**Tracked bomb-disposal robot with four flippers and an arm**

**Who needs it and why**
- Police and army disposal teams, so that nobody has to walk up to a suspect object.
- Each robot is ordered by one team, which keeps it for years and repairs it with hand tools. About 10 a year.

**What it must do**
- Drive over rough ground at 2.5 km/h or more, and climb public stairs of up to 35° (180 mm rise, 260 mm tread).
- Raise its body on its flippers.
- Lift 8 kg at full stretch, at least 1.5 m from the arm's shoulder joint.
- Grip objects up to 200 mm across.
- Show the operator the way ahead and behind, the gripper at work, and an overview from at least 0.9 m above the floor.

**Size and mass**
- Pass through a door with an 850 mm clear opening.
- No more than 300 kg, for the team's van ramp.

**Power and control**
- 24 V on board, to suit the team's chargers; 4 hours of mixed work at a mean of 600 W.
- One person can change the batteries without tools.
- Radio control, with an optical fibre socket for sites where radio is barred.
- An emergency stop cuts and brakes every drive of tracks, flippers and arm, but leaves the video on.
- If power fails, the arm and flippers hold their place.

**Environment**
- Rain, mud and hosing down: IP65.

**Cost**
- A premium product. Reliability and repair come before price, but no order can carry special tooling.

**Who makes it**
- A small machining and sheet-metal shop, with a few fitters at benches.
- No budget for moulds, dies or casting patterns.

# The design

**What stairs and reach demand**

A 180 by 260 mm stair has its noses 316 mm apart. At the 300 kg limit, climbing 35° takes 300 × 9.81 × sin 35° = 1,690 N, plus rolling losses.

The arm's links are estimated at 16.2, 8.2, 9.2 and 4 kg from shoulder to gripper. In each of the first three, 0.2 kg is allowed for sealing the motors. Stretched level with 8 kg in the fingers, the shoulder must hold 9.81 × (8 × 1.72 + 16.2 × 0.45 + 8.2 × 0.84 + 9.2 × 1.12 + 4 × 1.52) = 435 N m. The elbow needs about 178 N m and the wrist 105 N m.

**Short hull, long feet**

Plain tracks on hubs 480 mm apart would rest on one or two stair noses and rock over each. A fixed hull long enough to span four would be clumsy in a corridor. I keep the 480 mm hubs and put a 415 mm flipper on each. Laid flat, the flippers give a ground run of about 1,300 mm, which always bears on four noses.

The main tracks run outboard and the flippers inboard. A 28 mm bar can then tie each left flipper to its right one, ahead of or behind the hull. Four separate flipper drives would allow odd postures, but two more gearmotors add 19 kg in a hull only 350 mm wide inside. I accept flippers that move in pairs.

**One hub, two motions**

Each flipper hangs on a hollow steel sleeve in two taper roller bearings. The wheel shaft runs inside that sleeve. Each hub carries two wheels, one for the flipper track and one for the main track, so a single 1,000 W motor a side drives the main track and both flipper tracks on that side.

- Tracks: 170 N m on a 172 mm cord radius gives 990 N a side, 1,980 N in all, against 1,690 N. At the 340 N m peak, the shaft's 26.5 mm neck sees 16T/πd³ = 93 MPa in torsion, modest for 42CrMo4. Bending at the keyseat, outboard of the bearing, has still to be worked out.
- Flippers: rising from flat at 240 kg, each pair lifts 1,177 N at 0.41 m, or 480 N m. Tips that scrub at a friction of 0.6, 0.19 m below the hub, add 130 N m. As the tips swing down, the sum grows to about 655 N m at 31° below level. The drive gives 750 N m rated and 1,000 N m peak. At 300 kg the need is about 820 N m, which only the peak covers.

The last flipper stage is 68 teeth on 17, module 2.5. One jack shaft across the hull turns both sides. A jammed flipper can throw the whole load on one mesh, so these gears are case-hardened 16MnCr5.

**A hull without castings**

A cast hull needs patterns, which ten a year can't pay for. A bolted hull has long seams to seal. I weld laser-cut 5052 plate, which loses less strength at a weld than 6061-T6: 10 mm sides, and a bent 5 mm sheet for floor and front. Welding moves the seats, so the hub bores are cut in line afterwards.

Each end's gearmotors sit between two plates on three tie bars. This cassette is built at the bench and lowered in with 1 mm to spare a side. Shims fill the gaps and bushes through the hull's sides locate it.

Elsewhere the shapes follow the shop: plates are laser-cut, hubs and wheels turned, blocks sawn or milled. Rubber tracks, bearings, reducers, motors and electronics are bought, apart from a small supply board that a board shop makes.

**An arm that stays where it stops**

Linear actuators at the joints would be cheap, but can't give the elbow its 220° of swing. Turret, shoulder, elbow and wrist each have a stepper sealed to IP65, with brake and absolute encoder, a 5 to 1 worm gearbox and a 160 to 1 strain-wave reducer. A crossed-roller bearing carries the tilting load.

| Axis | Needed | Rated / peak |
|---|---|---|
| Shoulder | 435 N m | 500 / 700 N m |
| Elbow | 178 N m | 200 / 265 N m |
| Wrist | 105 N m | 200 / 265 N m |
| Turret, on a 27° side slope | 197 N m | 200 / 265 N m |
| Gripper roll, load 150 mm off axis | 12 N m | 15 / 30 N m |

At 60% efficiency, the shoulder's peak asks 700 / (800 × 0.6) = 1.5 N m of its stepper, at 1,330 rpm. The motor gives its 4.5 N m only near standstill, so the torque at speed is to be tested. The elbow's reducer is listed at 178 N m for an input of 2,000 rpm. Here it turns at 267 rpm, and at that low speed its bearing allows the 200 N m. Dowels carry the torque between the arm's side plates and its links. At the bolt circles of reducers and bearings it rests on screw friction.

The upper arm is 70 mm square tube with 5 mm walls. Its knuckle sets the elbow 163 mm off the tube's line.

**Jaws that hold without power**

A lead screw inside the roll spindle pulls a bronze nut, whose links swing both fingers. The thread locks itself. With 3,900 N at the nut, each finger gets 1,950 × 47 / 262 = 350 N at the gripping point. At a friction of 0.3, two fingers hold 210 N, against the payload's 78 N. The fingers are 15 mm 7075.

**Power, stop and sight**

Two 24 V, 50 Ah packs hold 2,400 Wh, which is exactly 4 hours at 600 W. Each weighs 6.2 kg and slides through the stern into a dock, behind a door on two star knobs.

A safety relay opens two contactors and the drives' enable line, so the brakes fall in. Cameras and radio lie on a separate rail that stays up.

A pan-tilt camera stands on a rear mast. Fixed cameras look ahead, behind and over the gripper. The fibre socket is in the equipment box's rear wall.

**Cables that cross moving joints**

Slip rings would allow endless slewing, but every power and signal core would need one. I limit the turret to ±160° and let a 14 mm bundle flex in a bight behind it. Further loops pass shoulder, elbow and wrist, held at their ends by clips or by the motors that they feed. Their bend radius of at least 3.5 diameters is an estimate to be tested over full travel.

**Order of building and repair**

Weld, bore and paint the hull. Fit the battery rails, then the hubs as bench-built units, then the drive cassettes. Flippers, wheels and tracks follow, then switchgear and deck. Turret, equipment box, mast, arm and gripper go on top, and the batteries go in last.

Tracks are tensioned from outside: two screws push out each flipper's tip, and one draws down the rollers on each main track. The equipment box's cover lifts off past the mast.

**Check against the brief**

- Speed: met by calculation. 1,080 mm a turn at 50 rpm is 3.2 km/h, against 2.5 km/h. Rough ground is to be tested.
- Stairs at 35°: to be tested. At 300 kg the rated drive force leaves 290 N for rolling losses, and the peak doubles the force; grip is unproven.
- Raising the body: met by calculation at 240 kg, with the arm folded and the weight shared evenly. Each pair needs up to 655 N m at 240 kg and about 750 N m at 275 kg, which is all that the drive is rated for. Raising 300 kg isn't shown: its 820 N m or so leans on the peak, and the motor's maker must say for how long the drive can give that. A stretched arm loads the front pair more, so the robot rises folded.
- 8 kg at full stretch: met by estimate, with 15% in hand at the shoulder and 12% at the elbow. Reach is 1.72 m, against 1.5 m.
- Grip of 200 mm: the opening is met, at about 230 mm near the tips. On an object that wide the fingers stand about 15° open, so the hold on smooth sides is to be tested.
- Views: met behind, at the gripper and from above. The overview camera is 1.04 m up with the robot on its tracks, against 0.9 m. The front camera misses the ground ahead when the front flippers are raised 20°: their cross bar is then 318 × sin 20° = 109 mm above the hubs, right before the lens at 125 mm. The camera must move clear of it.
- Door: met. It is 736 mm wide over the hub caps, against 850 mm.
- Mass: 240 kg is the working figure. A link-by-link estimate runs to 275 kg, only 8% under 300 kg, so the limit isn't proved: add up every piece before release, and weigh the first one.
- 24 V: met by packs and main rail; the buyer must say whether the chargers suit lithium-ion. 4 hours: missed on one pair of packs. New ones run flat only just reach it on paper, with no reserve for ageing; to be tested. At 80% of their first capacity they last 3.2 hours, so each robot is delivered with a second charged pair. Will the buyer accept a change of packs within the 4 hours?
- Battery change: met with the robot flat on its tracks. With the rear flippers about 11 to 26° down, their cross bar is in the packs' way. Packs that run flat there must first be recharged through the side socket to move it; a hand release for the flippers' brake isn't in the model yet.
- Radio and fibre socket: fitted; both links are to be tested.
- Emergency stop, and holding without power: provided for; to be proved on each robot.
- IP65: to be tested on hull, box and arm. Hull and box have gaskets or O-rings. Steppers that bear splashes only would miss it on the arm, so its steppers, the hand's motors and driver and the tilt sensor are all bought to IP65. Their extra weight costs the shoulder about 5 N m. The seams of the arm's joints get a bead of sealant outside, which leaves the bolted faces clean for their friction.
- Cost: not costed. No piece made in the shop needs a mould, die or pattern. Whether the bought rubber tracks need a new mould is a question for their maker, to be settled before ordering.
- Years of use, repaired with hand tools: not shown. Bearings and dowels are pressed in, so the tools for each repair, and the bearings' life, are still to be worked out.

Trade-offs that remain:

- The rear flippers rise only to level, because their cross bar would meet the mast's foot. With the main tracks on flat ground, hull and flippers can't be shorter than about 1.53 m with the front flippers held to 20° above level. Laid flat they take 1.55 m, so in a tight corridor the robot must turn raised on its flippers. With these 54° down in front and 62° behind, hull, flippers and mast take about 1.3 m; turning on the tips is to be tested.
- Clearance is 56 mm under the stern's lower edge, but 38 mm under the lower roller brackets.
- Raised by more than about 25°, the front flippers come beside the arm's cable loop, which only its clips and stiffness keep clear. The controller holds them to 20° above level, which still clears a 180 mm stair (the tips' undersides are then 189 + 415 × sin 20° − 122 = 209 mm up), since a track that tears the loop could strand the robot with a live device in its jaws. The loop's clearance is still to be tested over the full slew and shoulder swing.
- At full reach with the front flippers raised, the margin against tipping is thin. The controller must keep the centre of mass 100 mm inside the ground contacts.
- The controller must also keep the arm off hull, box and mast, since each joint's range holds for that joint alone.

The front camera's new place, the full sum of masses and the buyer's answer on changing packs hold up the release. A refusal means that larger packs and a new bay have to be worked out, which the model that follows doesn't have.

design.py (build123d, millimetres) builds the pieces and their assembly, and ends with product, the parts list, where each made piece names the folder of its shop programs. Its other words: bodies: what moves as one, the first standing still; joins: how the copies of a body hold; joints: a tree, each at 0 in the pose drawn; stops: copies that meet at the end of a range; loops: pins that close a linkage; couples: gears, screws, belts and cables; rolls: how it runs on the floor; cables: drawn only; order: each copy with the way it comes from, and how far; show: about six seconds of the product at work; along: threaded on before the wire is fixed; yearly: how many are made in a year; spec: the ratings, loads, sizes and flows of such a product; drives: what moves each axis; tools: tool points with their payload; tolerances: datums, sizes and fits that matter, by piece. Part 1 of 5:

FILE: design.py
"""Tracked bomb-disposal robot: two main tracks, two pairs of flippers, a five-axis arm with gripper, and a camera mast."""
import math
from collections import defaultdict, namedtuple
from contextlib import contextmanager

from build123d import *


# ---- Screws, by thread
PITCH = {3: 0.5, 4: 0.7, 5: 0.8, 6: 1, 8: 1.25, 10: 1.5, 12: 1.75}
CLEAR = {3: 3.4, 4: 4.5, 5: 5.5, 6: 6.6, 8: 9, 10: 11, 12: 13.5}
CBORE = {4: 8, 5: 10, 6: 11, 8: 15, 10: 18}
CAP_HEAD = {3: 5.5, 4: 7, 5: 8.5, 6: 10, 8: 13, 10: 16}
BUTTON_HEAD = {3: 5.7, 4: 7.6, 5: 9.5, 6: 10.5, 8: 14, 10: 17.5}
HEX_KEY = {3: 2.5, 4: 3, 5: 4, 6: 5, 8: 6, 10: 8}
SUNK = 2.24  # countersunk head, in thread diameters (ISO 10642)
KEYS = {4: (4, 2.5), 5: (5, 3), 6: (6, 3.5), 8: (7, 4), 10: (8, 5)}  # DIN 6885: width: height, depth in the shaft
SLIP, LARGE_SLIP = 0.04, 0.1  # off the diameter of a spigot
HEX_SLIP = 0.06  # off a shaft's width across flats, and off the teeth of a spline
BACKLASH = 0.12  # off the thickness of a tooth
TIGHT = 0.03  # off the bore of a seat that grips
SNUG = 0.02  # off the seat of a bearing's outer ring or a dowel
CENTRE_D = 4.25  # centre hole, DIN 332 A 2
RING_LEAD = (2, 20)  # length and angle of the lead-in to a bore that squeezes an O-ring, ISO 3601-2

# ---- Hull: x forward, y to the left, z up from the hubs
HUB_X = 240
HULL_X, HULL_Y, HULL_TOP, WALL = 407, 185, 199, 10
FLOOR_X, FLOOR_Z, CHIN_Z, BELLY_T, BELLY_R = 290, -130, -55, 5, 8  # the floor slopes up to the front wall
INNER_Y = HULL_Y - WALL
SIDE_POCKETS, SIDE_POCKET_T = {(205, 128): (270, 66), (355, 28): (66, 110)}, 6  # middles and sizes of the pockets inside the sides, fore and aft alike
GASKET_T, GASKET_GAP, DECK_T = 2, 1.7, 8
DECK_Z = HULL_TOP + GASKET_GAP + DECK_T
DECK_SCREW_Y = HULL_Y - WALL / 2
DECK_SCREWS = [(x, y * DECK_SCREW_Y) for x in range(-385, 386, 110) for y in (-1, 1)]
DECK_THREAD_L, DECK_LUG = 12, 20  # lugs inside the front wall and the stern take the screws along the deck's ends
DECK_LUG_SCREWS = [(x * (HULL_X - BELLY_T - WALL / 2), y * DECK_SCREW_Y / 3) for x in (-1, 1) for y in (-1, 1)]
EYE_AT, EYE_SCREWS, SOCKET_Z = [(-228, 181), (228, 181)], [(-23, 0), (23, 0)], 59
PLINTH_X, PLINTH_T, PLINTH_BEVEL = -10, 30, 26
PLINTH_SCREWS = [(x, y) for x in (20, 130, 365) for y in (-149, 149)]
CORD_D, CORD_GROOVE = 3, (4, 2.3)  # an O-ring under the plinth, round the deck's hatch and inside the screws
CORD_LINE = [(12, -140, 15), (150, -140, 12), (150, -173, 15), (308, -173, 15), (308, -140, 12), (353, -140, 15), (353, 140, 15), (12, 140, 15)]
NAME_PLATE, NAME_PLATE_AT = (130, 88, 1), (-72, 96)
NAME_SCREWS = [(x, y) for x in (-58, 58) for y in (-37, 37)]
SIDE_PLATE, SIDE_PLATE_Z = (150, 50, 2), -28  # a badge, bonded to the left side
DRIVE_CAMERA_AT, DRIVE_LAMP_AT, FITTING_SCREWS = (75, 125), (9, -15), [(-12, 0), (12, 0)]

# ---- Tracks and wheels
TRACK_PITCH, TRACK_W, TRACK_T, CORD = 30, 55, 10, 3  # the cords lie CORD above the inner face
LUG_H, LUG_FOOT, LUG_TOP, COG_R, COG_W = 10, 21, 14, 5.5, 25
HUB_TEETH, TIP_TEETH, FLIPPER_TEETH = 36, 22, 57
HUB_R, TIP_R = (n * TRACK_PITCH / math.tau - CORD for n in (HUB_TEETH, TIP_TEETH))
WHEEL_W, WHEEL_LIP, LIP_T, RING_T, GROOVE_R, WEB_Z, WEB_T = 61, 9, 4, 3, 6.5, 44, 7
HUB_NAVE, TIP_NAVE, BOSS_R, BOSS_T, ROOT_R = 24, 26, 54, 5, 3  # a boss and root radii on the web's inner side take the side load of a skid turn
NAVE_NOSE = (20, 3)  # bears on the wheel bearing's inner ring only
WHEEL_Y = 220  # inner face of the inner wheels
TIP_PLAY = 0.4  # a tip cap seats on the end of its axle, and leaves the bearings this end play
HUB_RING_SCREWS, TIP_RING_SCREWS = 322, 182  # circles of the six rim screws


def centres_for(length, r1, r2):
    """Centre distance at which a belt of this length lies on two wheels."""
    c = length / 2
    for _ in range(20):
        a = math.asin((r1 - r2) / c)
        c = (length - math.pi * (r1 + r2) - 2 * a * (r1 - r2)) / 2 / math.cos(a)
    return c


def polar(r, angle):
    return r * math.cos(math.radians(angle)), r * math.sin(math.radians(angle))


def circle_of(n, d, start=0):
    return [polar(d / 2, start + 360 * k / n) for k in range(n)]


def grid(xs, ys):
    return [(x, y) for x in xs for y in ys]


# ---- Flippers: x from the hub to the tip, ground run toward -y
FLIPPER_L = centres_for(FLIPPER_TEETH * TRACK_PITCH, HUB_R + CORD, TIP_R + CORD)
TAPER = math.asin((HUB_R - TIP_R) / FLIPPER_L)
FLIPPER_DOWN = {"front": 54, "rear": 62}
FLIPPER_RANGE = {"front": (-20, 96), "rear": (0, 96)}  # above these the front flippers near the arm's cable loop and the rear cross bar meets the mast; below them the tracks meet the lower rollers
COG_PHASE = sum(FLIPPER_DOWN.values()) / 2 % (360 / HUB_TEETH)  # flipper track on its hub wheel
KEY_PHASE = (FLIPPER_DOWN["rear"] - FLIPPER_DOWN["front"]) / 2  # hub wheels under the main tracks
FRAME_Y, FRAME_T = 205, 12
ROOT_SCREWS, ROOT_DOWELS, ROOT_SPIGOT = circle_of(6, 92, 30), circle_of(6, 92), 74  # the dowels carry the flipper's torque
SMALL_ROLLER_R, SMALL_ROLLER_W = 25, 57
ROLLER_PIN, PIN_L, PIN_FLANGE = 16, 50, (30, 6)  # a solid stud, let into the frame and drawn down on its flange
SMALL_ROLLERS = [(x, -(HUB_R - SMALL_ROLLER_R - x * math.sin(TAPER)) / math.cos(TAPER)) for x in (205, 275)]
BLOCK_T, BLOCK_W, BLOCK_TOP, BLOCK_SCREWS = 20, 84, 265, [(0, -12), (0, 12)]
PUSH_X, TENSION_Y, TENSION_L, TENSION_SCREWS = 292, 250, 90, (-30, 30)
TIP_BACK, TIP_OUT = 4, 14  # the tip carrier's travel from a slack track of nominal length; going out takes up 27 of the track
TENSION_X = PUSH_X - TENSION_L + TIP_OUT
CLAMP_SCREWS, CROSS_BAR_X, CROSS_BAR_D = grid((238, 260), (-34, 34)), 318, 28

# ---- Rollers on the main tracks
ROLLER_Y, ROLLER_W = 281, 65
AXLE_D, AXLE_L, AXLE_THREAD, AXLE_SEAT = 16, 70, 18, 18  # shoulder screws ISO 7379, let into their posts
UPPER_ROLLER_X, UPPER_ROLLER_R, UPPER_WAIST_R = 61, 59, 20
LOWER_ROLLER_X, LOWER_ROLLER_R = 41, 39
UPPER_ROLLER_Z, LOWER_ROLLER_Z = HUB_R + TRACK_T + LUG_H + UPPER_WAIST_R, LOWER_ROLLER_R - HUB_R
BRACKET_T, UPPER_SCREWS, LOWER_SCREWS = 15, grid((-32, 32), (120, 160)), grid((-51, -17, 17, 51), (-100,))
POST_L, POST_SPIGOT = ROLLER_Y - 0.2 - HULL_Y - BRACKET_T, (24, 3)
# A screw draws the upper rollers down by TAKE_UP, which takes up 12 of the main track's length
TAKE_UP, TAKE_UP_BLOCK, TAKE_UP_Z, TAKE_UP_SCREWS, TAKE_UP_L = 45, (36, 20), 135, [(-11, 0), (11, 0)], 100
UPPER_BRACKET_TOP = UPPER_ROLLER_Z + 21

# ---- Drives in the hull, about a hub: x toward the hull's end, y up
HOUSING_D, HOUSING_L, HOUSING_FLANGE, HOUSING_SCREWS = 100, 48, 8, circle_of(8, 120, 22.5)
CONE_SHIM = (50, 62, 2)  # a pack of shims sets the taper roller bearings, which stand back to back, to no play
SHAFT_D, SHAFT_SHOULDER_Y, SHAFT_END_Y, WHEEL_KEY = 30, 200, 341, (25, 135)
DRIVE_SPLINE, DRIVE_SPLINE_Y, DRIVE_ROOT, DRIVE_NECK = (1.25, 22, 2.69), (35, 75), 27, 26.5  # JIS D 2001 30 x 22 x 1.25: module, teeth, and their thickness
GEAR_M, GEAR_TEETH, PINION_TEETH, GEAR_Y, PINION_ANGLE = 2.5, 68, 17, 110, 35
PINION_AT = polar(GEAR_M * (GEAR_TEETH + PINION_TEETH) / 2, PINION_ANGLE)
GEAR_HUB, GEAR_HEX, PINION_HEX = 25, 43, 21  # the hexagons are timed to the tooth that lies over a corner
GEAR_W, PINION_W, GEAR_RIM, GEAR_NAVE, GEAR_WEB = 40, 43, 75, 30, 5  # the web lies under the middle of the rim, which reaches out over the hub housing
PLATE_Y, PLATE_T, JACK_BOSS, JACK_SEAT_Y, PINION_L, PULLER_HOLES = 95, 8, 4, 105, PINION_W + 3, circle_of(2, 74, 90)
RETAINER_SCREWS, RETAINER_SPACER = circle_of(2, 58, 90), (5.3, 10, 2.5)  # two large washers keep the roller bearing's outer ring in its seat, with 0.5 of play
# A cassette goes in with 1 to spare a side; shims fill that, and bushes through the hull's sides locate its three tie bars
TIE_BARS, TIE_D, TIE_SEAT, TIE_END_Y, SHIM_T, BUSH_L, BUSH_FLANGE = [(-102, 66), (132, 150), (115, -55)], 25, 20, 158, 1, 25, 2.5

# ---- Batteries and switchgear
# Two flat packs slide in through the stern, between rails on the floor and under the drives, and plug into a dock
BATTERY, BATTERY_PLUG, BAY_PLAY, BAY_Z = (650, 102, 48), (18, 64, 20), 0.5, FLOOR_Z + BELLY_T
BAY_RAIL, BAY_RAIL_SCREWS, BAY_X = (630, 10, 15), grid((-290, 0, 290), (0,)), BATTERY[0] / 2 - HULL_X
BAY_PITCH = BATTERY[1] + 2 * BAY_PLAY + BAY_RAIL[1]
BAY_RAILS, PACKS_Y, BAY_Y = grid((BAY_X,), (-BAY_PITCH, 0, BAY_PITCH)), (-BAY_PITCH / 2, BAY_PITCH / 2), BAY_PITCH + BAY_RAIL[1] / 2
STRAP_T, STRAPS_X, STRAP_SCREWS = 3, (-130, 130), grid((0,), (-BAY_Y - 13, BAY_Y + 13))
DOCK, DOCK_X, DOCK_SCREWS = (40, 212, 30), BATTERY[0] - HULL_X, grid((10, 30), (-98, 98))
DOOR, DOOR_Z, DOOR_STUDS = (292, 65, 15), BAY_Z + BATTERY[2] / 2 + BAY_PLAY, grid((-132, 132), (0,))
DOOR_MAT_T, DOOR_MAT_GAP = 6, 4
POWER_D, POWER_Z, RISER_X = 12, -112, -108  # the dock's two leads run along the hull's sides, outboard of the gears
POWER_CLIPS, RISER_CLIPS = grid((0, 100, 200), (POWER_Z,)), grid((RISER_X,), (-50, 30))
CLIP_REACH, CLIP_BAND = 14.5, 2.3
POWER_CLIP_SCREWS = [(x, z + CLIP_REACH) for x, z in POWER_CLIPS] + [(x - CLIP_REACH, z) for x, z in RISER_CLIPS]
AMPLIFIER_SCREWS, AMPLIFIER_Z = grid((-85, 85), (-45, 45)), -25
SHELF_Z, SHELF_T, SHELF_X, SHELF_Y = TIE_BARS[0][1] + TIE_D / 2, 5, HUB_X + TIE_BARS[0][0], 75
FUSE_X = -81
# On the shelf: piece, place, and the span of its two screws across the hull
SWITCHGEAR = [("Main fuse", (FUSE_X, -50), 84), ("Fuse block", (FUSE_X, 50), 84), ("Contactor", (5, -50), 84), ("Contactor", (5, 50), 84),
              ("Precharge resistor", (-41, 50), 44), ("Precharge relay", (-41, -10), 44), ("Arm converter", (85, 0), 114)]

# ---- Bought gearboxes: input offset, half length, height above, width, pilot, screw places and sizes, motor flange, hollow shaft and its key.
Gearbox = namedtuple("Gearbox", "offset half above width pilot hole_x hole_up m length sink flange motor bore key key_length")
WORM_030 = Gearbox(30, 40, 57, 58, 55, 27, 44, 6, 60, 5.5, 55, 56, 14, 5, 40)  # NMRV 030
WORM_040 = Gearbox(40, 50, 71, 71, 60, 35, 55, 6, 80, 3, 78, 86, 18, 6, 50)  # NMRV 040
HYPOID_063 = Gearbox(63, 63, 102, 93, 80, 50, 80, 8, 90, 11, 90, 80, 25, 8, 80)
BEVEL_063 = Gearbox(0, 62, 62, 96, 80, 52, 52, 8, 90, 14, 80, 92, SHAFT_D, None, None)  # splined
WORM_RATIO, WAVE_RATIO, WORM_HUB = 5, 160, 2.5  # a worm gearbox's hollow shaft stands WORM_HUB proud of its face
JOINT_TORQUE, SHOULDER_TORQUE = (200, 265), (500, 700)
# ---- Strain wave cup sets and their output bearings
Wave = namedtuple("Wave", "od w pcd m length pd boss bore boss_pcd boss_m rise hub shaft key key_length end_m")
WAVE_32 = Wave(110, 14, 100, 5, 44, 81.3, 52, 26, 40, 8, 6.2, 31.4, 14, 5, 16, 6)
WAVE_45 = Wave(155, 19, 140, 8, 58.5, 114.3, 72, 32, 54, 10, 8.2, 41.9, 19, 6, 22, 8)
Race = namedtuple("Race", "od w pitch sink out_pcd out_m spigot")
RACE_32 = Race(112, 21, 84, 8.5, 68, 6, 50)
RACE_45 = Race(160, 27, 114, 17, 90, 8, 60)
PILOT = 2  # depth of the recesses that centre them
CUP_RELIEF_D, CUP_RELIEF = 86, 1.5  # a cheek bears on the circular spline only, and stands clear of the flexspline's rim and the wave generator

# ---- Turret
TURRET_X, TURRET_PLATE, TURRET_PLATE_T, TURRET_NECK = 228, 216, 6, 122
TURRET_Z = DECK_Z + PLINTH_T + TURRET_PLATE_T
BASE_D, BASE_H, BASE_SINK, BASE_SCREWS, PLATE_SCREWS = 206, 41, 22, circle_of(8, 184, 22.5), grid((-96, 96), (-96, 96))
SLEW, SLEW_PITCH = (80, 165, 22), 124  # crossed roller bearing
SLEW_Z, SLEW_INNER, SLEW_OUTER = 20, circle_of(10, 97), circle_of(10, 148)
TABLE_D, TABLE_T, TURRET_CUP = 230, 12, 10
TABLE_Z = TURRET_Z + SLEW_Z + SLEW[2] + 1 + TABLE_T
TURRET_SPLINE = TURRET_CUP - (WAVE_32.length - WAVE_32.rise - WAVE_32.w)
V_RING_W = 8  # fitted width of the seal under the table
NECK_GROOVE = (-12.15, -9)  # for an O-ring 117 x 2.5 in the plinth's bore
TABLE_CLIPS, RIM_CLIP = {"Cable clip": (-105, 25), "Lead clip": (-105, -25)}, 80  # screws of the cable clips on the table, and degrees round its rim to a third

# ---- Shoulder: z to the right, from the arm's middle plane
SHOULDER_H, STAND_R, STAND_LEG, FOOT_T = 98, 85, 48, 10
SHOULDER_SPLINE, SHOULDER_DRUM_L, SHOULDER_DRUM_D, SHOULDER_RING_L, ADAPTER_L = 33, 95, 161, 28, 53
RIGHT_STAND_T, LEFT_STAND_T, STAND_FOOT, STAND_BORE = 18, 18, 24, 122
RIGHT_STAND_Z = SHOULDER_SPLINE + WAVE_45.w + SHOULDER_RING_L
LEFT_STAND_Z = SHOULDER_SPLINE - SHOULDER_DRUM_L - LEFT_STAND_T
FOOT_SCREWS, ADAPTER_SCREWS = (-32, 0, 32), circle_of(4, 135)
SHOULDER_RACE_Z = LEFT_STAND_Z + PILOT
BRACKET_Z, ARM_BRACKET_T = SHOULDER_RACE_Z - RACE_45.w - 1, 15

# ---- Arm links: x along the link, y across it, z to the right
SHOULDER_POSE, FOREARM_POSE, HAND_POSE = 103, 28.5, -29
SHOULDER_RANGE = (-3, 177)  # folded back, the upper arm stays just clear of the box
TUBE, TUBE_WALL, PLUG = 70, 5, 59.7
FOOT_X, TUBE_X, KNUCKLE_X, FOOT_W, FOOT_RIGHT = 92, 150, 560, 76, 50
ELBOW_AT = (623, -163)
BRACKET_SCREWS, SENSOR_SCREWS = grid((105, 137), (-25, 0, 25)), [(0, -24), (0, 24)]
BRACKET_DOWEL, BRACKET_DOWELS = (10, 30), grid((121,), (-28, 28))  # the joints' torque passes through dowels
COVER_SCREWS, COVER_L = [(104, -24), (104, 24), (138, 0)], 45
LOWER_PLUG_SCREWS, UPPER_PLUG_SCREWS = grid((190,), (-18, 18)), grid((538,), (-18, 18))
GUSSET_SCREWS, PAD_SCREWS, CABLE_HOLE_X = grid((170,), (-18, 18)), grid((245, 280), (0,)), 235
ARM_CLIPS, HAND_CLIPS = grid((270, 490), (8,)), grid((150,), (12,))  # screws of the cable clips, on the left faces
BRACKET_CLIP, BRACKET_CLIP_ANGLE = (121, 12.5), 20
BUNDLE_D, LEAD_D = 14, 9
FOREARM_L, LINK_GAP, DRUM_L, DRUM_D = 274, 64, 36, 118
CHEEK_T, HAND_PLATE_T, LINK_SINK = 15, 20, 6.2  # the plates bear the turret's peak torque as a side force at the fingers
CHEEK_SCREWS = grid((78, 116, 154), (-20, 20))
HAND_SCREWS, DRIVER_SCREWS = grid((76, 98, 120), (7, 27)), grid((156, 236), (17,))
LINK_DOWEL, CHEEK_DOWELS, HAND_DOWELS = (8, 24), [(97, -22), (135, 22)], grid((87, 134), (17,))

# ---- Hand: z along the roll axis, from the wrist
CASE_Z, LID_Z, NECK_Z, NECK_END, NECK = 250, 292, 300, 405, 66
HAND_M, HAND_GEAR_TEETH, HAND_PINION_TEETH, HAND_MOTOR_ANGLE = 1.25, 72, 48, 209
HAND_MOTOR_AT = polar(HAND_M * (HAND_GEAR_TEETH + HAND_PINION_TEETH) / 2, HAND_MOTOR_ANGLE)
HAND_HUB, HAND_KEY = 5, 14
CASE_R, LOBE_R, CASE_WALL, CASE_FLOOR = 55, 40, 7.5, 8
LID_SCREWS = [polar(CASE_R - CASE_WALL / 2, HAND_MOTOR_ANGLE + a) for a in (82, 147, 213, 278)] + [
    (HAND_MOTOR_AT[0] + x, HAND_MOTOR_AT[1] + y) for x, y in (polar(LOBE_R - CASE_WALL / 2, HAND_MOTOR_ANGLE + a) for a in (-50, 50))]
BEAM_SCREWS, NECK_SCREWS, MOTOR_SCREWS = grid((-13, 25), (-24, 24)), grid((-25, 25), (-25, 25)), circle_of(4, 44, 45)
JAW_GEAR_Z, ROLL_GEAR_Z, SPINDLE_Z, FLANGE_Z = 259, 277, 272, 419
FLANGE_SCREWS, FLANGE_PIN, FLANGE_PILOT = circle_of(4, 50, 45), (25, 0), 31.5  # ISO 9409-1-50-4-M6
FINGER_PIVOT, FINGER_TAIL, FINGER_T, FINGER_RANGE = (538, 73), (6, -47), 15, (-6.66, 18)  # the fingers meet at the first angle, and the drive presses them on to its force limit
LINK_L, LINK_T, NUT_PIN, JAW_PIN = 50, 5, 19, 8
FINGER_SLOT, FINGER_SLOT_AT, FINGER_EYE = (50, 7), (80, -9), (135, 6)
NUT_X = FINGER_PIVOT[0] + FINGER_TAIL[0] - math.sqrt(LINK_L**2 - (FINGER_PIVOT[1] + FINGER_TAIL[1] - NUT_PIN) ** 2)


def nut_travel(angle):
    """How far the nut stands from its drawn place when the fingers are opened by this angle."""
    x, y, _ = (Rot(0, 0, angle) * Pos(*FINGER_TAIL)).position
    return FINGER_PIVOT[0] + x - math.sqrt(LINK_L**2 - (FINGER_PIVOT[1] + y - NUT_PIN) ** 2) - NUT_X


NUT_L, JAW_RANGE = 24, [round(nut_travel(angle), 2) for angle in FINGER_RANGE]
JAW_SCREW_END = round(NUT_X + NUT_L / 2 + JAW_RANGE[1] - JAW_GEAR_Z, 1)  # a washer there stops the nut
JAW_GAP, JAW_PLATE_T, JAW_PLATE_SCREWS = 26, 6, grid((444, 458), (-32.5, 32.5))
CAMERA_X, SPOT_X, CAMERA_POST, SPOT_POST, TOOL_X = 345, 228, 84, 24, 800
BULLET_D, BULLET_RISE, CAMERA_SPAN, SPOT_SPAN, ROLL_PINION_Z = 55, 35, (-30, 120), (-60, 55), 278

# ---- Equipment box and mast
BOX_REAR, BOX_FRONT, BOX_Y, BOX_H, COVER_T, END_T, END_FLANGE = -402, -12, 178, 158, 2, 3, 28
BOX_X = (BOX_REAR + BOX_FRONT) / 2
SEAL_T, SEAL_GAP = 3, 2  # foam strips under the cover
END_Y = BOX_Y - COVER_T - SEAL_GAP
END_H, TOP_SCREWS, RIVET_HOLE = BOX_H - COVER_T - SEAL_GAP, grid((19,), (-105, 0, 105)), 6.1  # the cover is drawn down on rivet nuts
RAIL_Y, RAIL_Z, RAIL, RAIL_SCREWS = 168.5, 126, (15, 20), (-154, 0, 154)
END_SCREWS = grid((19,), (-130, -45, 45, 130))
# Each gland has the size for its cable, and is drawn closed on it
Gland = namedtuple("Gland", "thread cable grips across height length")
GLANDS = {"Bundle gland": Gland(25, BUNDLE_D, "9 to 17", 30, 30, 10), "Cable gland": Gland(20, 12, "7 to 13", 24, 27, 10),
          "Lead gland": Gland(16, LEAD_D, "4.5 to 10", 19, 23, 8), "Lamp gland": Gland(12, 6, "3.5 to 7", 15, 21, 8)}
GLAND_NUTS = {25: ("Bundle gland nut", 32, 6), 20: ("Gland nut", 26, 6), 16: ("Lead gland nut", 22, 5)}
BOX_GLANDS = {"Box rear": {"Cable gland": (40, 60)}, "Box front": {"Bundle gland": (0, 52), "Lead gland": (0, 94)}}  # the arm's cables leave on the turret's middle plane
STOP_AT, KEY_SWITCH_AT, TETHER_AT = (110, 100), (-100, 100), (88, 45)
STEPPER_DRIVERS, CONTROLLER_AT, RADIO_AT, BOARD_AT = grid((-190,), (-145, -100, -55, -10)), (-285, 95), (-140, 125), (-317, -95)
SAFETY_RELAY_AT, HULL_SENSOR_AT = (-317, 5), (-78, -140)
DRIVER_FEET, CONTROLLER_FEET, RADIO_FEET = [(-58, 0), (58, 0)], grid((-74, 74), (-40, 40)), [(-48, 0), (48, 0)]
BOARD, BOARD_HOLES, BOARD_LIFT = (100, 120, 1.6), grid((-45, 45), (-55, 55)), 8
TERMINALS = {"Battery": 45, "Head": 27, "Safety relay": 9, "Mast": -9, "Arm": -27, "Controller": -45}  # along the board's front edge
ANTENNA_AT, ANTENNA_SCREWS = (-150, 80), [(0, -16), (0, 16)]  # beside the folded arm
MAST_X, MAST_Y, MAST, MAST_WALL, MAST_BOTTOM, MAST_TOP = -522, -45, (50, 25), 2.5, 25, 657
MAST_FOOT_T, MAST_BOLTS, FOOT_BOLTS = 20, (50, 120), (40, 80, 120)
MAST_FOOT_Y = MAST_Y + MAST[1] / 2 + MAST_FOOT_T / 2
STAY_T, STAY_Z, STAY_L, STAY_W, PLATFORM_T = 6, BOX_H - COVER_T, 243, 110, 6
STAY_BLOCK, STAY_BLOCK_SCREWS = (20, 100, 30), grid((-18, 18), (-20,))  # on the box's rear wall, so that the cover lifts off past the stay
STAY_SCREWS = grid((BOX_REAR - STAY_BLOCK[0] / 2,), (MAST_Y - 38, MAST_Y + 38))
HEAD_AT, HEAD_H, HEAD_POSE, HEAD_SCREWS = (-585, -25), 185, -24, circle_of(4, 80, 45)
HEAD_D, HEAD_L, HEAD_MIDDLE = 145, 245, 132
HEAD_POST_R, HEAD_PLUG, HEAD_PLUG_ANGLE, HEAD_PLUG_Z = 65, (18, 86), 225, 13  # the plug's diameter, and its reach from the axis
VIDEO, VIDEO_AT, VIDEO_SCREWS = (165, 110, 105), (-582, 78), grid((-72, 72), (-42, 42))
VIDEO_GLANDS, VIDEO_FOOT_GLAND, WHIP_AT, WHIP_L = {"Lead gland": (-20, -55), "Lamp gland": (25, -55)}, (55, -10), (-605, 126), 112
SMA, SMA_PITCH = (6.35, 8), 25.4 / 36  # the video antenna's socket, 1/4-36 UNS
LAMP_AT, LAMP_SCREWS = (-545, 97), [(-68, -16), (-68, 16)]

# ---- Bearings: bore, outside, width
BEARINGS = {"6004": (20, 42, 12), "NU1005": (25, 47, 12), "4206": (30, 62, 20), "32010": (50, 80, 20), "6907": (35, 55, 10)}
LARGE_WASHERS = {5: (15, 1.2), 6: (18, 1.6), 8: (24, 2), 10: (30, 2.5)}  # ISO 7093
WASHER = (8.4, 16, 1.6)  # ISO 7089
LOCK_WASHER = (8.7, 16.6, 2.5)  # DIN 25201
FOOT = 3  # screw flange of the electrical units
SEAM = 0.8  # between the shells of a bought housing

MIN, MAX = (Align.CENTER, Align.CENTER, Align.MIN), (Align.CENTER, Align.CENTER, Align.MAX)


# ======== Sketches and features that many pieces share
def face_at(origin, normal, x=(1, 0, 0)):
    return Plane(origin, x_dir=x, z_dir=normal)


def top(z):
    return Plane.XY.offset(z)


def under(z):
    """A face that looks down; its y is the piece's -y."""
    return face_at((0, 0, z), (0, 0, -1))


def half_section(*corners):
    """A turned piece's section through (r, z) or (r, z, chamfer)."""
    points = []
    for a, b, c in zip(corners[-1:] + corners, corners, corners[1:] + corners[:1]):
        here = Vector(b[:2])
        points += [here + (Vector(n[:2]) - here).normalized() * b[2] for n in (a, c)] if len(b) > 2 else [here]
    with BuildSketch(Plane.XZ) as section:
        with BuildLine():
            Polyline(*points, close=True)
        make_face()
    return section.sketch


def outline(*corners, on=Plane.XY):
    """An outline through (x, y) or (x, y, corner radius)."""
    with BuildSketch(on) as shape:
        with BuildLine():
            Polyline(*[c[:2] for c in corners], close=True)
        make_face()
        for x, y, r in (c for c in corners if len(c) > 2):
            fillet(shape.vertices().sort_by_distance((x, y, 0))[0], r)
    return shape.sketch


def wrapped(*circles, on=Plane.XY):
    """The outline of a band round the circles (x, y, r), taken anticlockwise."""
    runs = []
    for (x1, y1, r1), (x2, y2, r2) in zip(circles, circles[1:] + circles[:1]):
        runs.append(math.degrees(math.atan2(y2 - y1, x2 - x1) - math.acos((r1 - r2) / math.hypot(x2 - x1, y2 - y1))))
    with BuildSketch(on) as shape:
        with BuildLine():
            arcs = [CenterArc((x, y), r, a, (b - a) % 360) for (x, y, r), a, b in zip(circles, runs[-1:] + runs, runs)]
            for one, two in zip(arcs, arcs[1:] + arcs[:1]):
                Line(one @ 1, two @ 0)
        make_face()
    return shape.sketch


def involute_outline(m, teeth, thickness, root, tip):
    """Teeth of 20 degrees and this thickness between two radii, one of them on +x."""
    pitch = m * teeth / 2
    base = pitch * math.cos(math.radians(20))
    involute = lambda r: math.tan(a := math.acos(base / r)) - a
    half = lambda r: math.degrees(thickness / (2 * pitch) + involute(pitch) - involute(max(r, base)))
    flank = (low := max(base, root), (low + tip) / 2, tip)
    with BuildSketch() as shape:
        with BuildLine():
            for mid in (360 * k / teeth for k in range(teeth)):
                for side in (-1, 1):
                    ThreePointArc(*[polar(r, mid + side * half(r)) for r in flank])
                    if low > root:
                        Line(polar(root, mid + side * half(low)), polar(low, mid + side * half(low)))
                Line(polar(tip, mid - half(tip)), polar(tip, mid + half(tip)))
                Line(polar(root, mid + half(low)), polar(root, mid + 360 / teeth - half(low)))
        make_face()
    return shape.sketch


def gear_outline(m, teeth):
    return involute_outline(m, teeth, math.pi * m / 2 - BACKLASH, m * (teeth / 2 - 1.25), m * (teeth / 2 + 1))


def spline_outline(play, root):
    """The drive shaft's spline, with a gap on +x."""
    m, teeth, thickness = DRIVE_SPLINE
    return Rot(0, 0, 180 / teeth) * involute_outline(m, teeth, thickness - play, root / 2, SHAFT_D / 2)


def bent_section(t, r, *corners, on=Plane.XZ):
    """The section of bent sheet whose middle line runs through the corners; r is the inner radius."""
    with BuildSketch(on) as shape:
        with BuildLine():
            FilletPolyline(*corners, radius=r + t / 2)
            offset(amount=t / 2, side=Side.BOTH, kind=Kind.INTERSECTION, closed=True)
        make_face()
        for end, before in ((corners[0], corners[1]), (corners[-1], corners[-2])):
            with Locations(Location(end, math.degrees(math.atan2(end[1] - before[1], end[0] - before[0])))):
                Rectangle(t, 2 * t, align=(Align.MIN, Align.CENTER), mode=Mode.SUBTRACT)
    return shape.sketch


def drill(face, points, d, depth):
    """Holes into a face. Tapped holes are drawn at the thread's diameter."""
    with Locations(face):
        with Locations(*points):
            Cylinder(d / 2, depth, align=MAX, mode=Mode.SUBTRACT)


def counterbore(face, points, m, depth, sink):
    drill(face, points, CLEAR[m], depth)
    drill(face, points, CBORE[m], sink)


def countersink(face, points, m, depth):
    drill(face, points, CLEAR[m], depth)
    with Locations(face):
        with Locations(*points):
            Cone(CLEAR[m] / 2, SUNK * m / 2, (SUNK * m - CLEAR[m]) / 2, align=MAX, mode=Mode.SUBTRACT)


def bore(d, z0, z1, through=True):
    """A bore on the axis, with a lead-in at each open end."""
    r = d / 2
    low = [(r + 0.5, z0), (r, z0 + 0.5)] if through else [(r, z0)]
    revolve(half_section((0, z0), *low, (r, z1 - 0.5), (r + 0.5, z1), (0, z1)), Axis.Z, mode=Mode.SUBTRACT)


def ring_lead_in(face, points, d):
    """The mouths of bores that an O-ring is pushed into; their edges are blended by hand."""
    length, angle = RING_LEAD
    with Locations(face):
        with Locations(*points):
            Cone(d / 2, d / 2 + length * math.tan(math.radians(angle)), length, align=MAX, mode=Mode.SUBTRACT)


def centre_hole(face):
    with Locations(face):
        Cone(0, CENTRE_D / 2, CENTRE_D / 2 / math.tan(math.radians(30)), align=MAX, mode=Mode.SUBTRACT)


def keyseat(d, width, z0, z1, side=1):
    """The seat of a DIN 6885 A key, on the +x or -x side of a shaft."""
    with BuildSketch(face_at((side * (d / 2 - KEYS[width][1]), 0, (z0 + z1) / 2), (side, 0, 0), (0, 0, 1))) as seat:
        SlotOverall(z1 - z0, width)
    extrude(seat.sketch, d / 2, mode=Mode.SUBTRACT)


def keyway_depth(d, width):
    return d / 2 + KEYS[width][0] - KEYS[width][1] + 0.3


def keyway(d, width, z0, z1, side=1):
    """The DIN 6885 keyway on the +x or -x side of a bore."""
    with Locations(Location((0, 0, z0), 90 - 90 * side)):
        Box(keyway_depth(d, width), width, z1 - z0, align=(Align.MIN, Align.CENTER, Align.MIN), mode=Mode.SUBTRACT)


def flats(across, z0, z1):
    """A hexagon milled on a shaft, with a corner toward +x."""
    with BuildSketch(top(z0)) as waste:
        Circle(across)
        RegularPolygon((across - HEX_SLIP) / 2, 6, major_radius=False, mode=Mode.SUBTRACT)
    extrude(waste.sketch, z1 - z0, mode=Mode.SUBTRACT)


def hex_corners(across):
    """The corners of a broached hexagon, with their radius."""
    return [(*at, round(across / 20)) for at in circle_of(6, across / math.cos(math.radians(30)))]


def dowel_holes(face, points, dowel, depth):
    """Reamed through both pieces once they are screwed together."""
    drill(face, points, dowel[0] - SNUG, depth)


def gearbox_screws(box):
    return grid((-box.hole_x, box.hole_x), (-box.hole_x, box.hole_up))


def moved(points, to):
    return [(x + to[0], y + to[1]) for x, y in points]


def flipped(points):
    return [(x, -y) for x, y in points]


def cup_depth(wave):
    return wave.length - wave.rise - wave.w


def spline_screws(wave):
    return circle_of(12, wave.pcd, 15)


def output_screws(race):
    return circle_of(8, race.out_pcd, 22.5)


# ======== Hull
SLOPE = math.atan2(CHIN_Z - FLOOR_Z, HULL_X - FLOOR_X)


def make_hull_side():
    """The right one, with its outer face up."""
    bend = BELLY_R + BELLY_T
    with BuildPart() as side:
        extrude(outline((HULL_X, HULL_TOP), (HULL_X, CHIN_Z, bend), (FLOOR_X, FLOOR_Z, bend), (-HULL_X, FLOOR_Z), (-HULL_X, HULL_TOP)), WALL, dir=(0, 0, 1))
        for end in (-1, 1):
            drill(top(WALL), [(end * HUB_X, 0)], HOUSING_D, WALL)
            ring_lead_in(top(WALL), [(end * HUB_X, 0)], HOUSING_D)
            drill(top(WALL), moved(HOUSING_SCREWS, (end * HUB_X, 0)), 6, WALL)
            drill(top(WALL), [(end * (HUB_X + x), z) for x, z in TIE_BARS], TIE_SEAT, WALL)
        with BuildSketch():
            for (x, z), size in SIDE_POCKETS.items():
                with Locations((-x, z), (x, z)):
                    RectangleRounded(*size, 12)
        extrude(amount=SIDE_POCKET_T, mode=Mode.SUBTRACT)
        drill(top(WALL), UPPER_SCREWS + LOWER_SCREWS, 8, WALL)
        drill(top(WALL), moved(AMPLIFIER_SCREWS, (0, AMPLIFIER_Z)), 4, WALL)
        drill(top(WALL), POWER_CLIP_SCREWS, 5, WALL)
        drill(top(WALL), [p for at in EYE_AT for p in moved(EYE_SCREWS, at)] + moved(TAKE_UP_SCREWS, (0, TAKE_UP_Z)), 6, WALL)
        drill(top(WALL), [(0, SOCKET_Z)], 20.2, WALL)
        drill(face_at((0, HULL_TOP, DECK_SCREW_Y - INNER_Y), (0, 1, 0)), [(x, 0) for x, y in DECK_SCREWS if y > 0], 4, DECK_THREAD_L)
    return side.part


def make_left_hull_side():
    right = make_hull_side()
    with BuildPart() as side:
        mirror(right, about=Plane.YZ)
    return side.part


def belly_line():
    """The middle line of the sheet that forms the front wall and the floor."""
    half = BELLY_T / 2
    knee, chin = half * math.tan(SLOPE / 2), half * math.tan((math.pi / 2 - SLOPE) / 2)
    return [(HULL_X - half, HULL_TOP), (HULL_X - half, CHIN_Z + chin), (FLOOR_X - knee, FLOOR_Z + half), (BELLY_T - HULL_X, FLOOR_Z + half)]


def fitting_holes(face, at):
    drill(face, [at], 9, BELLY_T)
    drill(face, moved(FITTING_SCREWS, at), CLEAR[4], BELLY_T)


def make_hull_belly():
    front = face_at((HULL_X, 0, 0), (1, 0, 0), (0, 1, 0))
    with BuildPart() as belly:
        extrude(bent_section(BELLY_T, BELLY_R, *belly_line()), INNER_Y, both=True)
        for at in (DRIVE_CAMERA_AT, DRIVE_LAMP_AT):
            fitting_holes(front, at)
        drill(front, moved(NAME_SCREWS, NAME_PLATE_AT), 3, BELLY_T)
        drill(top(BAY_Z), [p for at in BAY_RAILS for p in moved(BAY_RAIL_SCREWS, at)], 4, BELLY_T)
        drill(top(BAY_Z), [p for x in STRAPS_X for p in moved(STRAP_SCREWS, (x, 0))] + moved(DOCK_SCREWS, (DOCK_X, 0)), 5, BELLY_T)
    return belly.part


def make_hull_stern():
    """Seen from behind. It reaches a little below the floor, as a land for the weld and the door's mat"""
    low = DOOR_Z - DOOR[1] / 2
    with BuildPart() as stern:
        extrude(outline((-INNER_Y, low, 2), (INNER_Y, low, 2), (INNER_Y, HULL_TOP), (-INNER_Y, HULL_TOP)), BELLY_T, dir=(0, 0, -1))
        with BuildSketch():
            with Locations(*grid(PACKS_Y, (DOOR_Z,))):
                RectangleRounded(BATTERY[1] + 2 * BAY_PLAY, BATTERY[2] + 2 * BAY_PLAY, 2)
        extrude(amount=-BELLY_T, mode=Mode.SUBTRACT)
        fitting_holes(top(0), (-DRIVE_CAMERA_AT[0], DRIVE_CAMERA_AT[1]))
        drill(top(0), [(-MAST_FOOT_Y, z) for z in FOOT_BOLTS], CLEAR[8], BELLY_T)
        drill(top(0), moved(DOOR_STUDS, (0, DOOR_Z)), 8, BELLY_T)
    return stern.part


def make_deck_lug():
    """Welded on three sides, with the hull rim down on a flat table, so that its top lies flush with the rim"""
    with BuildPart() as lug:
        Box(DECK_LUG, DECK_LUG, WALL, align=(Align.CENTER, Align.MAX, Align.CENTER))
        drill(face_at((0, 0, 0), (0, 1, 0)), [(0, 0)], 4, DECK_THREAD_L)
    return lug.part


def make_deck_gasket():
    with BuildPart() as gasket:
        with BuildSketch():
            Rectangle(2 * HULL_X, 2 * HULL_Y)
            RectangleRounded(2 * HULL_X - 16, 2 * HULL_Y - 25, 5, mode=Mode.SUBTRACT)
            with Locations(*DECK_LUG_SCREWS):
                RectangleRounded(WALL + 5, DECK_LUG, 3)
        extrude(amount=GASKET_T)
        drill(top(GASKET_T), DECK_SCREWS + DECK_LUG_SCREWS, CLEAR[4], GASKET_T)
    return gasket.part


def make_deck():
    feet = [p for at in STEPPER_DRIVERS for p in moved(DRIVER_FEET, at)] + moved(CONTROLLER_FEET, CONTROLLER_AT) + moved(RADIO_FEET, RADIO_AT)
    feet += moved(RADIO_FEET, SAFETY_RELAY_AT) + moved(SENSOR_SCREWS, HULL_SENSOR_AT)
    hatch = [(35, -135), (160, -135), (160, -168), (300, -168), (300, -135), (345, -135), (345, 135), (35, 135)]  # for the turret drive
    with BuildPart() as deck:
        Box(2 * HULL_X, 2 * HULL_Y, DECK_T, align=MAX)
        extrude(outline(*[(*c, 10) for c in hatch]), DECK_T, dir=(0, 0, -1), mode=Mode.SUBTRACT)
        with BuildSketch():
            with Locations((-160, 52)):
                RectangleRounded(70, 70, 20)  # cables between hull and box
            with Locations((FUSE_X, -8)):
                RectangleRounded(74, 194, 15)  # over the fuses
        extrude(amount=-DECK_T, mode=Mode.SUBTRACT)
        countersink(top(0), DECK_SCREWS + DECK_LUG_SCREWS, 4, DECK_T)
        drill(top(0), PLINTH_SCREWS, 6, DECK_T)
        drill(top(0), [p for x, y in END_SCREWS for p in ((BOX_REAR + x, y), (BOX_FRONT - x, y))], 5, DECK_T)
        drill(top(0), feet, 4, DECK_T)
        drill(top(0), moved(BOARD_HOLES, BOARD_AT), 3, DECK_T)
    return deck.part


def cord_outline():
    return outline(*[(x - TURRET_X, y, r) for x, y, r in CORD_LINE])


def make_plinth():
    """The bevelled fore deck, about the turret's axis."""
    rear, front = PLINTH_X - TURRET_X, HULL_X - TURRET_X
    with BuildPart() as plinth:
        with Locations((rear, 0, 0)):
            Box(front - rear, 2 * HULL_Y, PLINTH_T, align=(Align.MIN, Align.CENTER, Align.MIN))
        chamfer(plinth.faces().sort_by(Axis.Z)[-1].edges().sort_by(Axis.X)[1:], PLINTH_BEVEL)
        with BuildSketch():  # hollow under the top
            with Locations((-158, 0)):
                RectangleRounded(100, 270, 15)
        extrude(amount=PLINTH_T - 6, mode=Mode.SUBTRACT)
        with BuildSketch():
            with Locations((5, 0)):
                RectangleRounded(210, 270, 15)
            with Locations((0, -128)):
                RectangleRounded(140, 80, 15)
        extrude(amount=10, mode=Mode.SUBTRACT)
        with BuildSketch():
            add(offset(cord_outline(), CORD_GROOVE[0] / 2, mode=Mode.PRIVATE))
            add(offset(cord_outline(), -CORD_GROOVE[0] / 2, mode=Mode.PRIVATE), mode=Mode.SUBTRACT)
        extrude(amount=CORD_GROOVE[1], mode=Mode.SUBTRACT)
        drill(top(PLINTH_T), [(0, 0)], TURRET_NECK, PLINTH_T)
        ring_lead_in(top(PLINTH_T), [(0, 0)], TURRET_NECK)
        drill(top(PLINTH_T), BASE_SCREWS, 8, PLINTH_T)
        drill(top(PLINTH_T), PLATE_SCREWS, 6, 12)
        counterbore(top(PLINTH_T), moved(PLINTH_SCREWS, (-TURRET_X, 0)), 6, PLINTH_T, 8)
    return plinth.part


def make_name_plate():
    with BuildPart() as plate:
        with BuildSketch():
            RectangleRounded(*NAME_PLATE[:2], 3)
        extrude(amount=NAME_PLATE[2])
        drill(top(NAME_PLATE[2]), NAME_SCREWS, CLEAR[3], NAME_PLATE[2])
    return plate.part


def make_side_plate():
    with BuildPart() as plate:
        with BuildSketch():
            RectangleRounded(*SIDE_PLATE[:2], 3)
        extrude(amount=SIDE_PLATE[2])
    return plate.part


def make_switchgear_shelf():
    with BuildPart() as shelf:
        with BuildSketch():
            RectangleRounded(2 * SHELF_X + 24, 2 * SHELF_Y + 26, 6)
            RectangleRounded(228, 200, 6)
        extrude(amount=SHELF_T)
        drill(top(SHELF_T), grid((-SHELF_X, SHELF_X), (-SHELF_Y, SHELF_Y)), CLEAR[6], SHELF_T)
        drill(top(SHELF_T), [(x, y + side * span / 2) for _, (x, y), span in SWITCHGEAR for side in (-1, 1)], 5, SHELF_T)
    return shelf.part


def make_battery_door():
    """Its ends are drawn against the stern, which sets the squeeze of the mat between them"""
    with BuildPart() as door:
        with BuildSketch():
            RectangleRounded(*DOOR[:2], 10)
        extrude(amount=DOOR[2])
        Box(2 * BAY_Y, DOOR[1], DOOR_MAT_GAP, align=MIN, mode=Mode.SUBTRACT)
        drill(top(DOOR[2]), DOOR_STUDS, CLEAR[8], DOOR[2])
    return door.part


def make_battery_rail():
    with BuildPart() as rail:
        Box(*BAY_RAIL, align=MIN)
        drill(top(BAY_RAIL[2]), BAY_RAIL_SCREWS, CLEAR[4], BAY_RAIL[2])
    return rail.part


def strap_line():
    side, half = BAY_Y + BAY_PLAY + STRAP_T / 2, STRAP_T / 2
    left = [(STRAP_SCREWS[1][1] + 11, half), (side, half), (side, BATTERY[2] + BAY_PLAY + half)]
    return left + [(-y, z) for y, z in reversed(left)]


def make_battery_strap():
    with BuildPart() as strap:
        extrude(bent_section(STRAP_T, STRAP_T, *strap_line(), on=Plane.YZ), 15, both=True)
        drill(top(STRAP_T), STRAP_SCREWS, CLEAR[5], STRAP_T)
    return strap.part


# ======== Hubs and their drives
def make_hub_housing():
    _, outside, width = BEARINGS["32010"]
    r, seat, inner = (HOUSING_D - SLIP) / 2, (outside - SNUG) / 2, width - HOUSING_L
    with BuildPart() as housing:  # seats for two 32010, a 60 x 80 seal and an O-ring 95 x 2.5
        revolve(half_section((seat, -HOUSING_L, 0.5), (r, -HOUSING_L, 1), (r, -6.6), (48, -6.6), (48, -3.45), (r, -3.45), (r, 0), (68, 0), (68, HOUSING_FLANGE, 1), (seat, HOUSING_FLANGE, 0.5),
                             (seat, -width), (36, -width), (36, inner), (seat, inner)), Axis.Z)
        drill(top(HOUSING_FLANGE), HOUSING_SCREWS, CLEAR[6], HOUSING_FLANGE)
    return housing.part


def make_flipper_sleeve():
    spigot, gear, needles = (ROOT_SPIGOT - SLIP) / 2, GEAR_Y - FRAME_Y, (37 - TIGHT) / 2
    hex_end = gear + GEAR_HUB + 0.5
    outside = [(21, -101, 1), (21, gear - 1.85), (19.75, gear - 1.85), (19.75, gear), (24.3, gear, 0.5), (24.3, hex_end), (24.995, hex_end, 0.4),  # DIN 471 42
               (24.995, -47), (25.01, -41), (25.01, -20), (30, -20, 1), (30, -10), (54, -10, 0.5), (54, 0, 0.5), (spigot, 0), (spigot, 20, 1)]
    inside = [(31, 20, 0.5), (31, 17.15), (32.5, 17.15), (32.5, 15), (31, 15), (31, -5), (23.5, -5, 0.5), (23.5, -12.5),  # DIN 472 62, 4206, 35 x 47 seal
              (19, -12.5), (19, -45), (needles, -46), (needles, -69), (15.5, -69), (15.5, -101)]  # HK3020
    with BuildPart() as sleeve:
        revolve(half_section(*outside, *inside), Axis.Z)
        flats(GEAR_HEX, gear, hex_end)
        drill(top(0), ROOT_SCREWS, 8, 10)
        dowel_holes(top(0), ROOT_DOWELS, LINK_DOWEL, 10)
    return sleeve.part


def make_flipper_gear():
    with BuildPart() as gear:
        extrude(gear_outline(GEAR_M, GEAR_TEETH), GEAR_W, dir=(0, 0, 1))
        drill(top(GEAR_W), [(0, 0)], 2 * GEAR_RIM, GEAR_W - GEAR_HUB)
        with BuildSketch() as relief:  # it leaves the nave, with two lugs for a puller
            Circle(GEAR_RIM)
            Circle(GEAR_NAVE, mode=Mode.SUBTRACT)
            SlotCenterToCenter(math.dist(*PULLER_HOLES), 16, rotation=90, mode=Mode.SUBTRACT)
            fillet(relief.vertices().filter_by(lambda v: abs(math.hypot(v.X, v.Y) - GEAR_NAVE) < 0.1 and abs(v.Y) > 1), 9)
        extrude(amount=GEAR_HUB - GEAR_WEB, mode=Mode.SUBTRACT)
        extrude(outline(*hex_corners(GEAR_HEX)), GEAR_HUB, dir=(0, 0, 1), mode=Mode.SUBTRACT)
        drill(top(GEAR_HUB), circle_of(10, 116), 25, GEAR_WEB)
        drill(top(GEAR_HUB), PULLER_HOLES, 8, GEAR_HUB)
    return gear.part

def make_flipper_pinion():
    with BuildPart() as pinion:
        extrude(gear_outline(GEAR_M, PINION_TEETH), PINION_W, dir=(0, 0, -1))
        Cylinder(15, PINION_L, align=MAX)
        extrude(outline(*hex_corners(PINION_HEX)), PINION_L, dir=(0, 0, -1), mode=Mode.SUBTRACT)
    return pinion.part


def make_jack_shaft():
    box, root, end, race = HYPOID_063, JACK_SEAT_Y - 0.5, JACK_SEAT_Y + PINION_L - 0.5, BEARINGS["NU1005"][2] - JACK_SEAT_Y
    with BuildPart() as shaft:
        revolve(half_section((0, -end), (11.8, -end, 0.5), (11.8, -root), (12.5, -root, 0.4), (12.5, race), (14.5, race), (14.5, 5), (12.49, 5),
                             (12.49, root, 0.4), (11.8, root), (11.8, end, 0.5), (0, end)), Axis.Z)
        keyseat(box.bore, box.key, 15, 15 + box.key_length)
        flats(PINION_HEX, root, end)
        flats(PINION_HEX, -end, -root)
        for face in (top(end), under(-end)):
            drill(face, [(0, 0)], 6, 14)
    return shaft.part


def make_end_washer():
    with BuildPart() as washer:
        revolve(half_section((CLEAR[6] / 2, 0), (14, 0), (14, 4, 0.5), (CLEAR[6] / 2, 4)), Axis.Z)
    return washer.part


def drive_plate_outline():
    outer_screws = sorted(moved(flipped(gearbox_screws(HYPOID_063)), PINION_AT))[2:]
    return wrapped((-58, -58, 14), (*TIE_BARS[2], 17), *[(*at, 12) for at in outer_screws], (*TIE_BARS[1], 17), (*TIE_BARS[0], 17))


def make_flipper_drive_plate():
    with BuildPart() as plate:
        extrude(drive_plate_outline(), PLATE_T, dir=(0, 0, 1))
        drill(top(PLATE_T), TIE_BARS, TIE_SEAT, PLATE_T)
        drill(top(PLATE_T), [PINION_AT], HYPOID_063.pilot, PLATE_T)
        drill(top(PLATE_T), [(-25, 10)], 90, PLATE_T)
        drill(top(PLATE_T), moved(flipped(gearbox_screws(HYPOID_063)), PINION_AT), HYPOID_063.m, PLATE_T)
    return plate.part


def make_track_drive_plate():
    with BuildPart() as plate:
        extrude(drive_plate_outline(), PLATE_T, dir=(0, 0, 1))
        drill(top(PLATE_T), TIE_BARS, TIE_SEAT, PLATE_T)
        drill(top(PLATE_T), [(0, 0)], BEVEL_063.pilot, PLATE_T)
        with BuildSketch():
            with Locations(PINION_AT):
                SlotOverall(68, 62, rotation=90)
        extrude(amount=-JACK_BOSS)
        drill(top(PLATE_T), [PINION_AT], 41, PLATE_T + JACK_BOSS)
        drill(top(PLATE_T), [PINION_AT], BEARINGS["NU1005"][1] - SNUG, JACK_SEAT_Y - PLATE_Y)
        drill(top(PLATE_T), moved(RETAINER_SCREWS, PINION_AT), 5, PLATE_T + JACK_BOSS)
        drill(top(PLATE_T), gearbox_screws(BEVEL_063), BEVEL_063.m, PLATE_T)
    return plate.part


def make_tie_bar():
    end, r, middle = TIE_END_Y, (TIE_SEAT - 0.02) / 2, TIE_D / 2
    with BuildPart() as bar:
        revolve(half_section((0, -end), (r, -end, 0.5), (r, -PLATE_Y), (middle, -PLATE_Y), (middle, PLATE_Y), (r, PLATE_Y), (r, end, 0.5), (0, end)), Axis.Z)
        for face in (top(end), under(-end)):
            drill(face, [(0, 0)], 8, 24)
        drill(face_at((0, middle, 0), (0, 1, 0)), [(0, -SHELF_Y), (0, SHELF_Y)], 6, TIE_D)
    return bar.part


def make_tie_sleeve():
    length, r = INNER_Y - SHIM_T - PLATE_Y - PLATE_T, TIE_SEAT / 2
    with BuildPart() as sleeve:
        revolve(half_section((r, 0, 0.5), (14, 0, 0.5), (14, length, 0.5), (r, length, 0.5)), Axis.Z)
    return sleeve.part


def make_tie_bush():
    r = (TIE_SEAT - 0.02) / 2
    with BuildPart() as bush:
        revolve(half_section((CLEAR[8] / 2, -BUSH_L), (r, -BUSH_L, 1.5), (r, 0), (13, 0), (13, BUSH_FLANGE, 0.5), (CLEAR[8] / 2, BUSH_FLANGE)), Axis.Z)
    return bush.part


def wheel_shaft_outer_end():
    r, end = (SHAFT_D - 0.01) / 2, SHAFT_END_Y - SHAFT_SHOULDER_Y
    return [(r, -13), (17.5, -13, 1), (17.5, 0), (r, 0), (r, end, 1), (0, end)]


def make_drive_shaft():
    """Its spline centres itself on the flanks in the gearbox's hollow shaft; the neck lets the hob run out."""
    (start, end), neck, tip = (y - SHAFT_SHOULDER_Y for y in DRIVE_SPLINE_Y), DRIVE_NECK / 2, SHAFT_D / 2 - 0.1 * DRIVE_SPLINE[0]
    with BuildPart() as shaft:
        revolve(half_section((0, start), (tip, start, 1), (tip, end), (neck, end + 5), (neck, -105), ((SHAFT_D - 0.01) / 2, -100), *wheel_shaft_outer_end()), Axis.Z)
        with BuildSketch(top(start)):
            Circle(SHAFT_D)
            add(spline_outline(HEX_SLIP, DRIVE_ROOT), mode=Mode.SUBTRACT)
        extrude(amount=end + 5 - start, mode=Mode.SUBTRACT)
        centre_hole(under(start))
        keyseat(SHAFT_D, 8, *WHEEL_KEY)
        drill(top(SHAFT_END_Y - SHAFT_SHOULDER_Y), [(0, 0)], 10, 22)
    return shaft.part


def make_idler_shaft():
    with BuildPart() as shaft:
        revolve(half_section((0, -70), ((SHAFT_D - 0.01) / 2, -70, 1), *wheel_shaft_outer_end()), Axis.Z)
        centre_hole(under(-70))
        keyseat(SHAFT_D, 8, *WHEEL_KEY)
        drill(top(SHAFT_END_Y - SHAFT_SHOULDER_Y), [(0, 0)], 10, 22)
    return shaft.part


# ======== Wheels and flippers
def wheel_body(r, teeth, hub_r, inner_r, outer_r, window, window_circle, boss=False):
    """A dished, pierced wheel with grooves for the track's cogs and a lip on its inner side."""
    web = WEB_Z + WEB_T
    roots = [(hub_r, WEB_Z - BOSS_T, ROOT_R), (BOSS_R, WEB_Z - BOSS_T), (BOSS_R, WEB_Z, ROOT_R)] if boss else [(hub_r, WEB_Z, ROOT_R)]
    revolve(Plane.XZ * outline((0, 0), (hub_r, 0), *roots, (inner_r, WEB_Z), (inner_r, 0), (r + WHEEL_LIP, 0), (r + WHEEL_LIP, LIP_T), (r, LIP_T), (r, WHEEL_W),
                               (outer_r, WHEEL_W), (outer_r, web), (hub_r, web, ROOT_R), (hub_r, WHEEL_W), (0, WHEEL_W)), Axis.Z)
    drill(top(WHEEL_W), circle_of(teeth, 2 * r), 2 * GROOVE_R, WHEEL_W - LIP_T)
    drill(top(web), circle_of(6, window_circle, 30), window, WEB_T)


def make_hub_wheel():
    with BuildPart() as wheel:
        wheel_body(HUB_R, HUB_TEETH, HUB_NAVE, 159, 152, 68, 184, boss=True)
        add(tube(2 * NAVE_NOSE[0], 2 * HUB_NAVE + 2, NAVE_NOSE[1]), mode=Mode.SUBTRACT)
        bore(SHAFT_D + 0.02, 0, WHEEL_W)
        keyway(SHAFT_D, 8, 0, WHEEL_W)
        drill(top(WHEEL_W), circle_of(6, HUB_RING_SCREWS, 5), 5, 9)
    return wheel.part


def make_tip_wheel():
    with BuildPart() as wheel:
        wheel_body(TIP_R, TIP_TEETH, TIP_NAVE, 92, 84, 36, 120)
        drill(top(WHEEL_W), [(0, 0)], 37, WHEEL_W)
        for face in (top(WHEEL_W), under(0)):
            drill(face, [(0, 0)], 42 - SNUG, 12)  # 6004
        drill(top(WHEEL_W), circle_of(6, TIP_RING_SCREWS, 5), 5, 9)
    return wheel.part


def rim_ring(outer, inner, screws):
    with BuildPart() as ring:
        Cylinder(outer, RING_T, align=MIN)
        drill(top(RING_T), [(0, 0)], 2 * inner, RING_T)
        drill(top(RING_T), circle_of(6, screws, 5), CLEAR[5], RING_T)
    return ring.part


def make_hub_ring():
    return rim_ring(HUB_R + WHEEL_LIP, 148, HUB_RING_SCREWS)


def make_tip_ring():
    return rim_ring(TIP_R + WHEEL_LIP, 82, TIP_RING_SCREWS)


def make_hub_cap():
    with BuildPart() as cap:
        revolve(half_section((CLEAR[10] / 2, 0), (19, 0), (19, 5), (16, 8), (16, 26, 2), (CBORE[10] / 2, 26), (CBORE[10] / 2, 15), (CLEAR[10] / 2, 15)), Axis.Z)
    return cap.part


def make_tip_cap():
    with BuildPart() as cap:
        revolve(half_section((CLEAR[8] / 2, 0), (13, 0), (13, 2), (15, 4), (15, 27, 2), (CBORE[8] / 2, 27), (CBORE[8] / 2, 16), (CLEAR[8] / 2, 16)), Axis.Z)
    return cap.part


def make_tip_axle():
    seat = WHEEL_Y - FRAME_Y
    end = seat + WHEEL_W + TIP_PLAY
    with BuildPart() as axle:
        revolve(half_section((0, 1 - FRAME_T), (6.98, 1 - FRAME_T, 0.5), (6.98, 0), (17, 0), (17, seat - 3, 1), (13, seat - 3), (13, seat), (9.995, seat),
                             (9.995, end, 0.5), (0, end)), Axis.Z)
        drill(top(end), [(0, 0)], 8, 17)
        drill(under(1 - FRAME_T), [(0, 0)], 10, 24)
    return axle.part
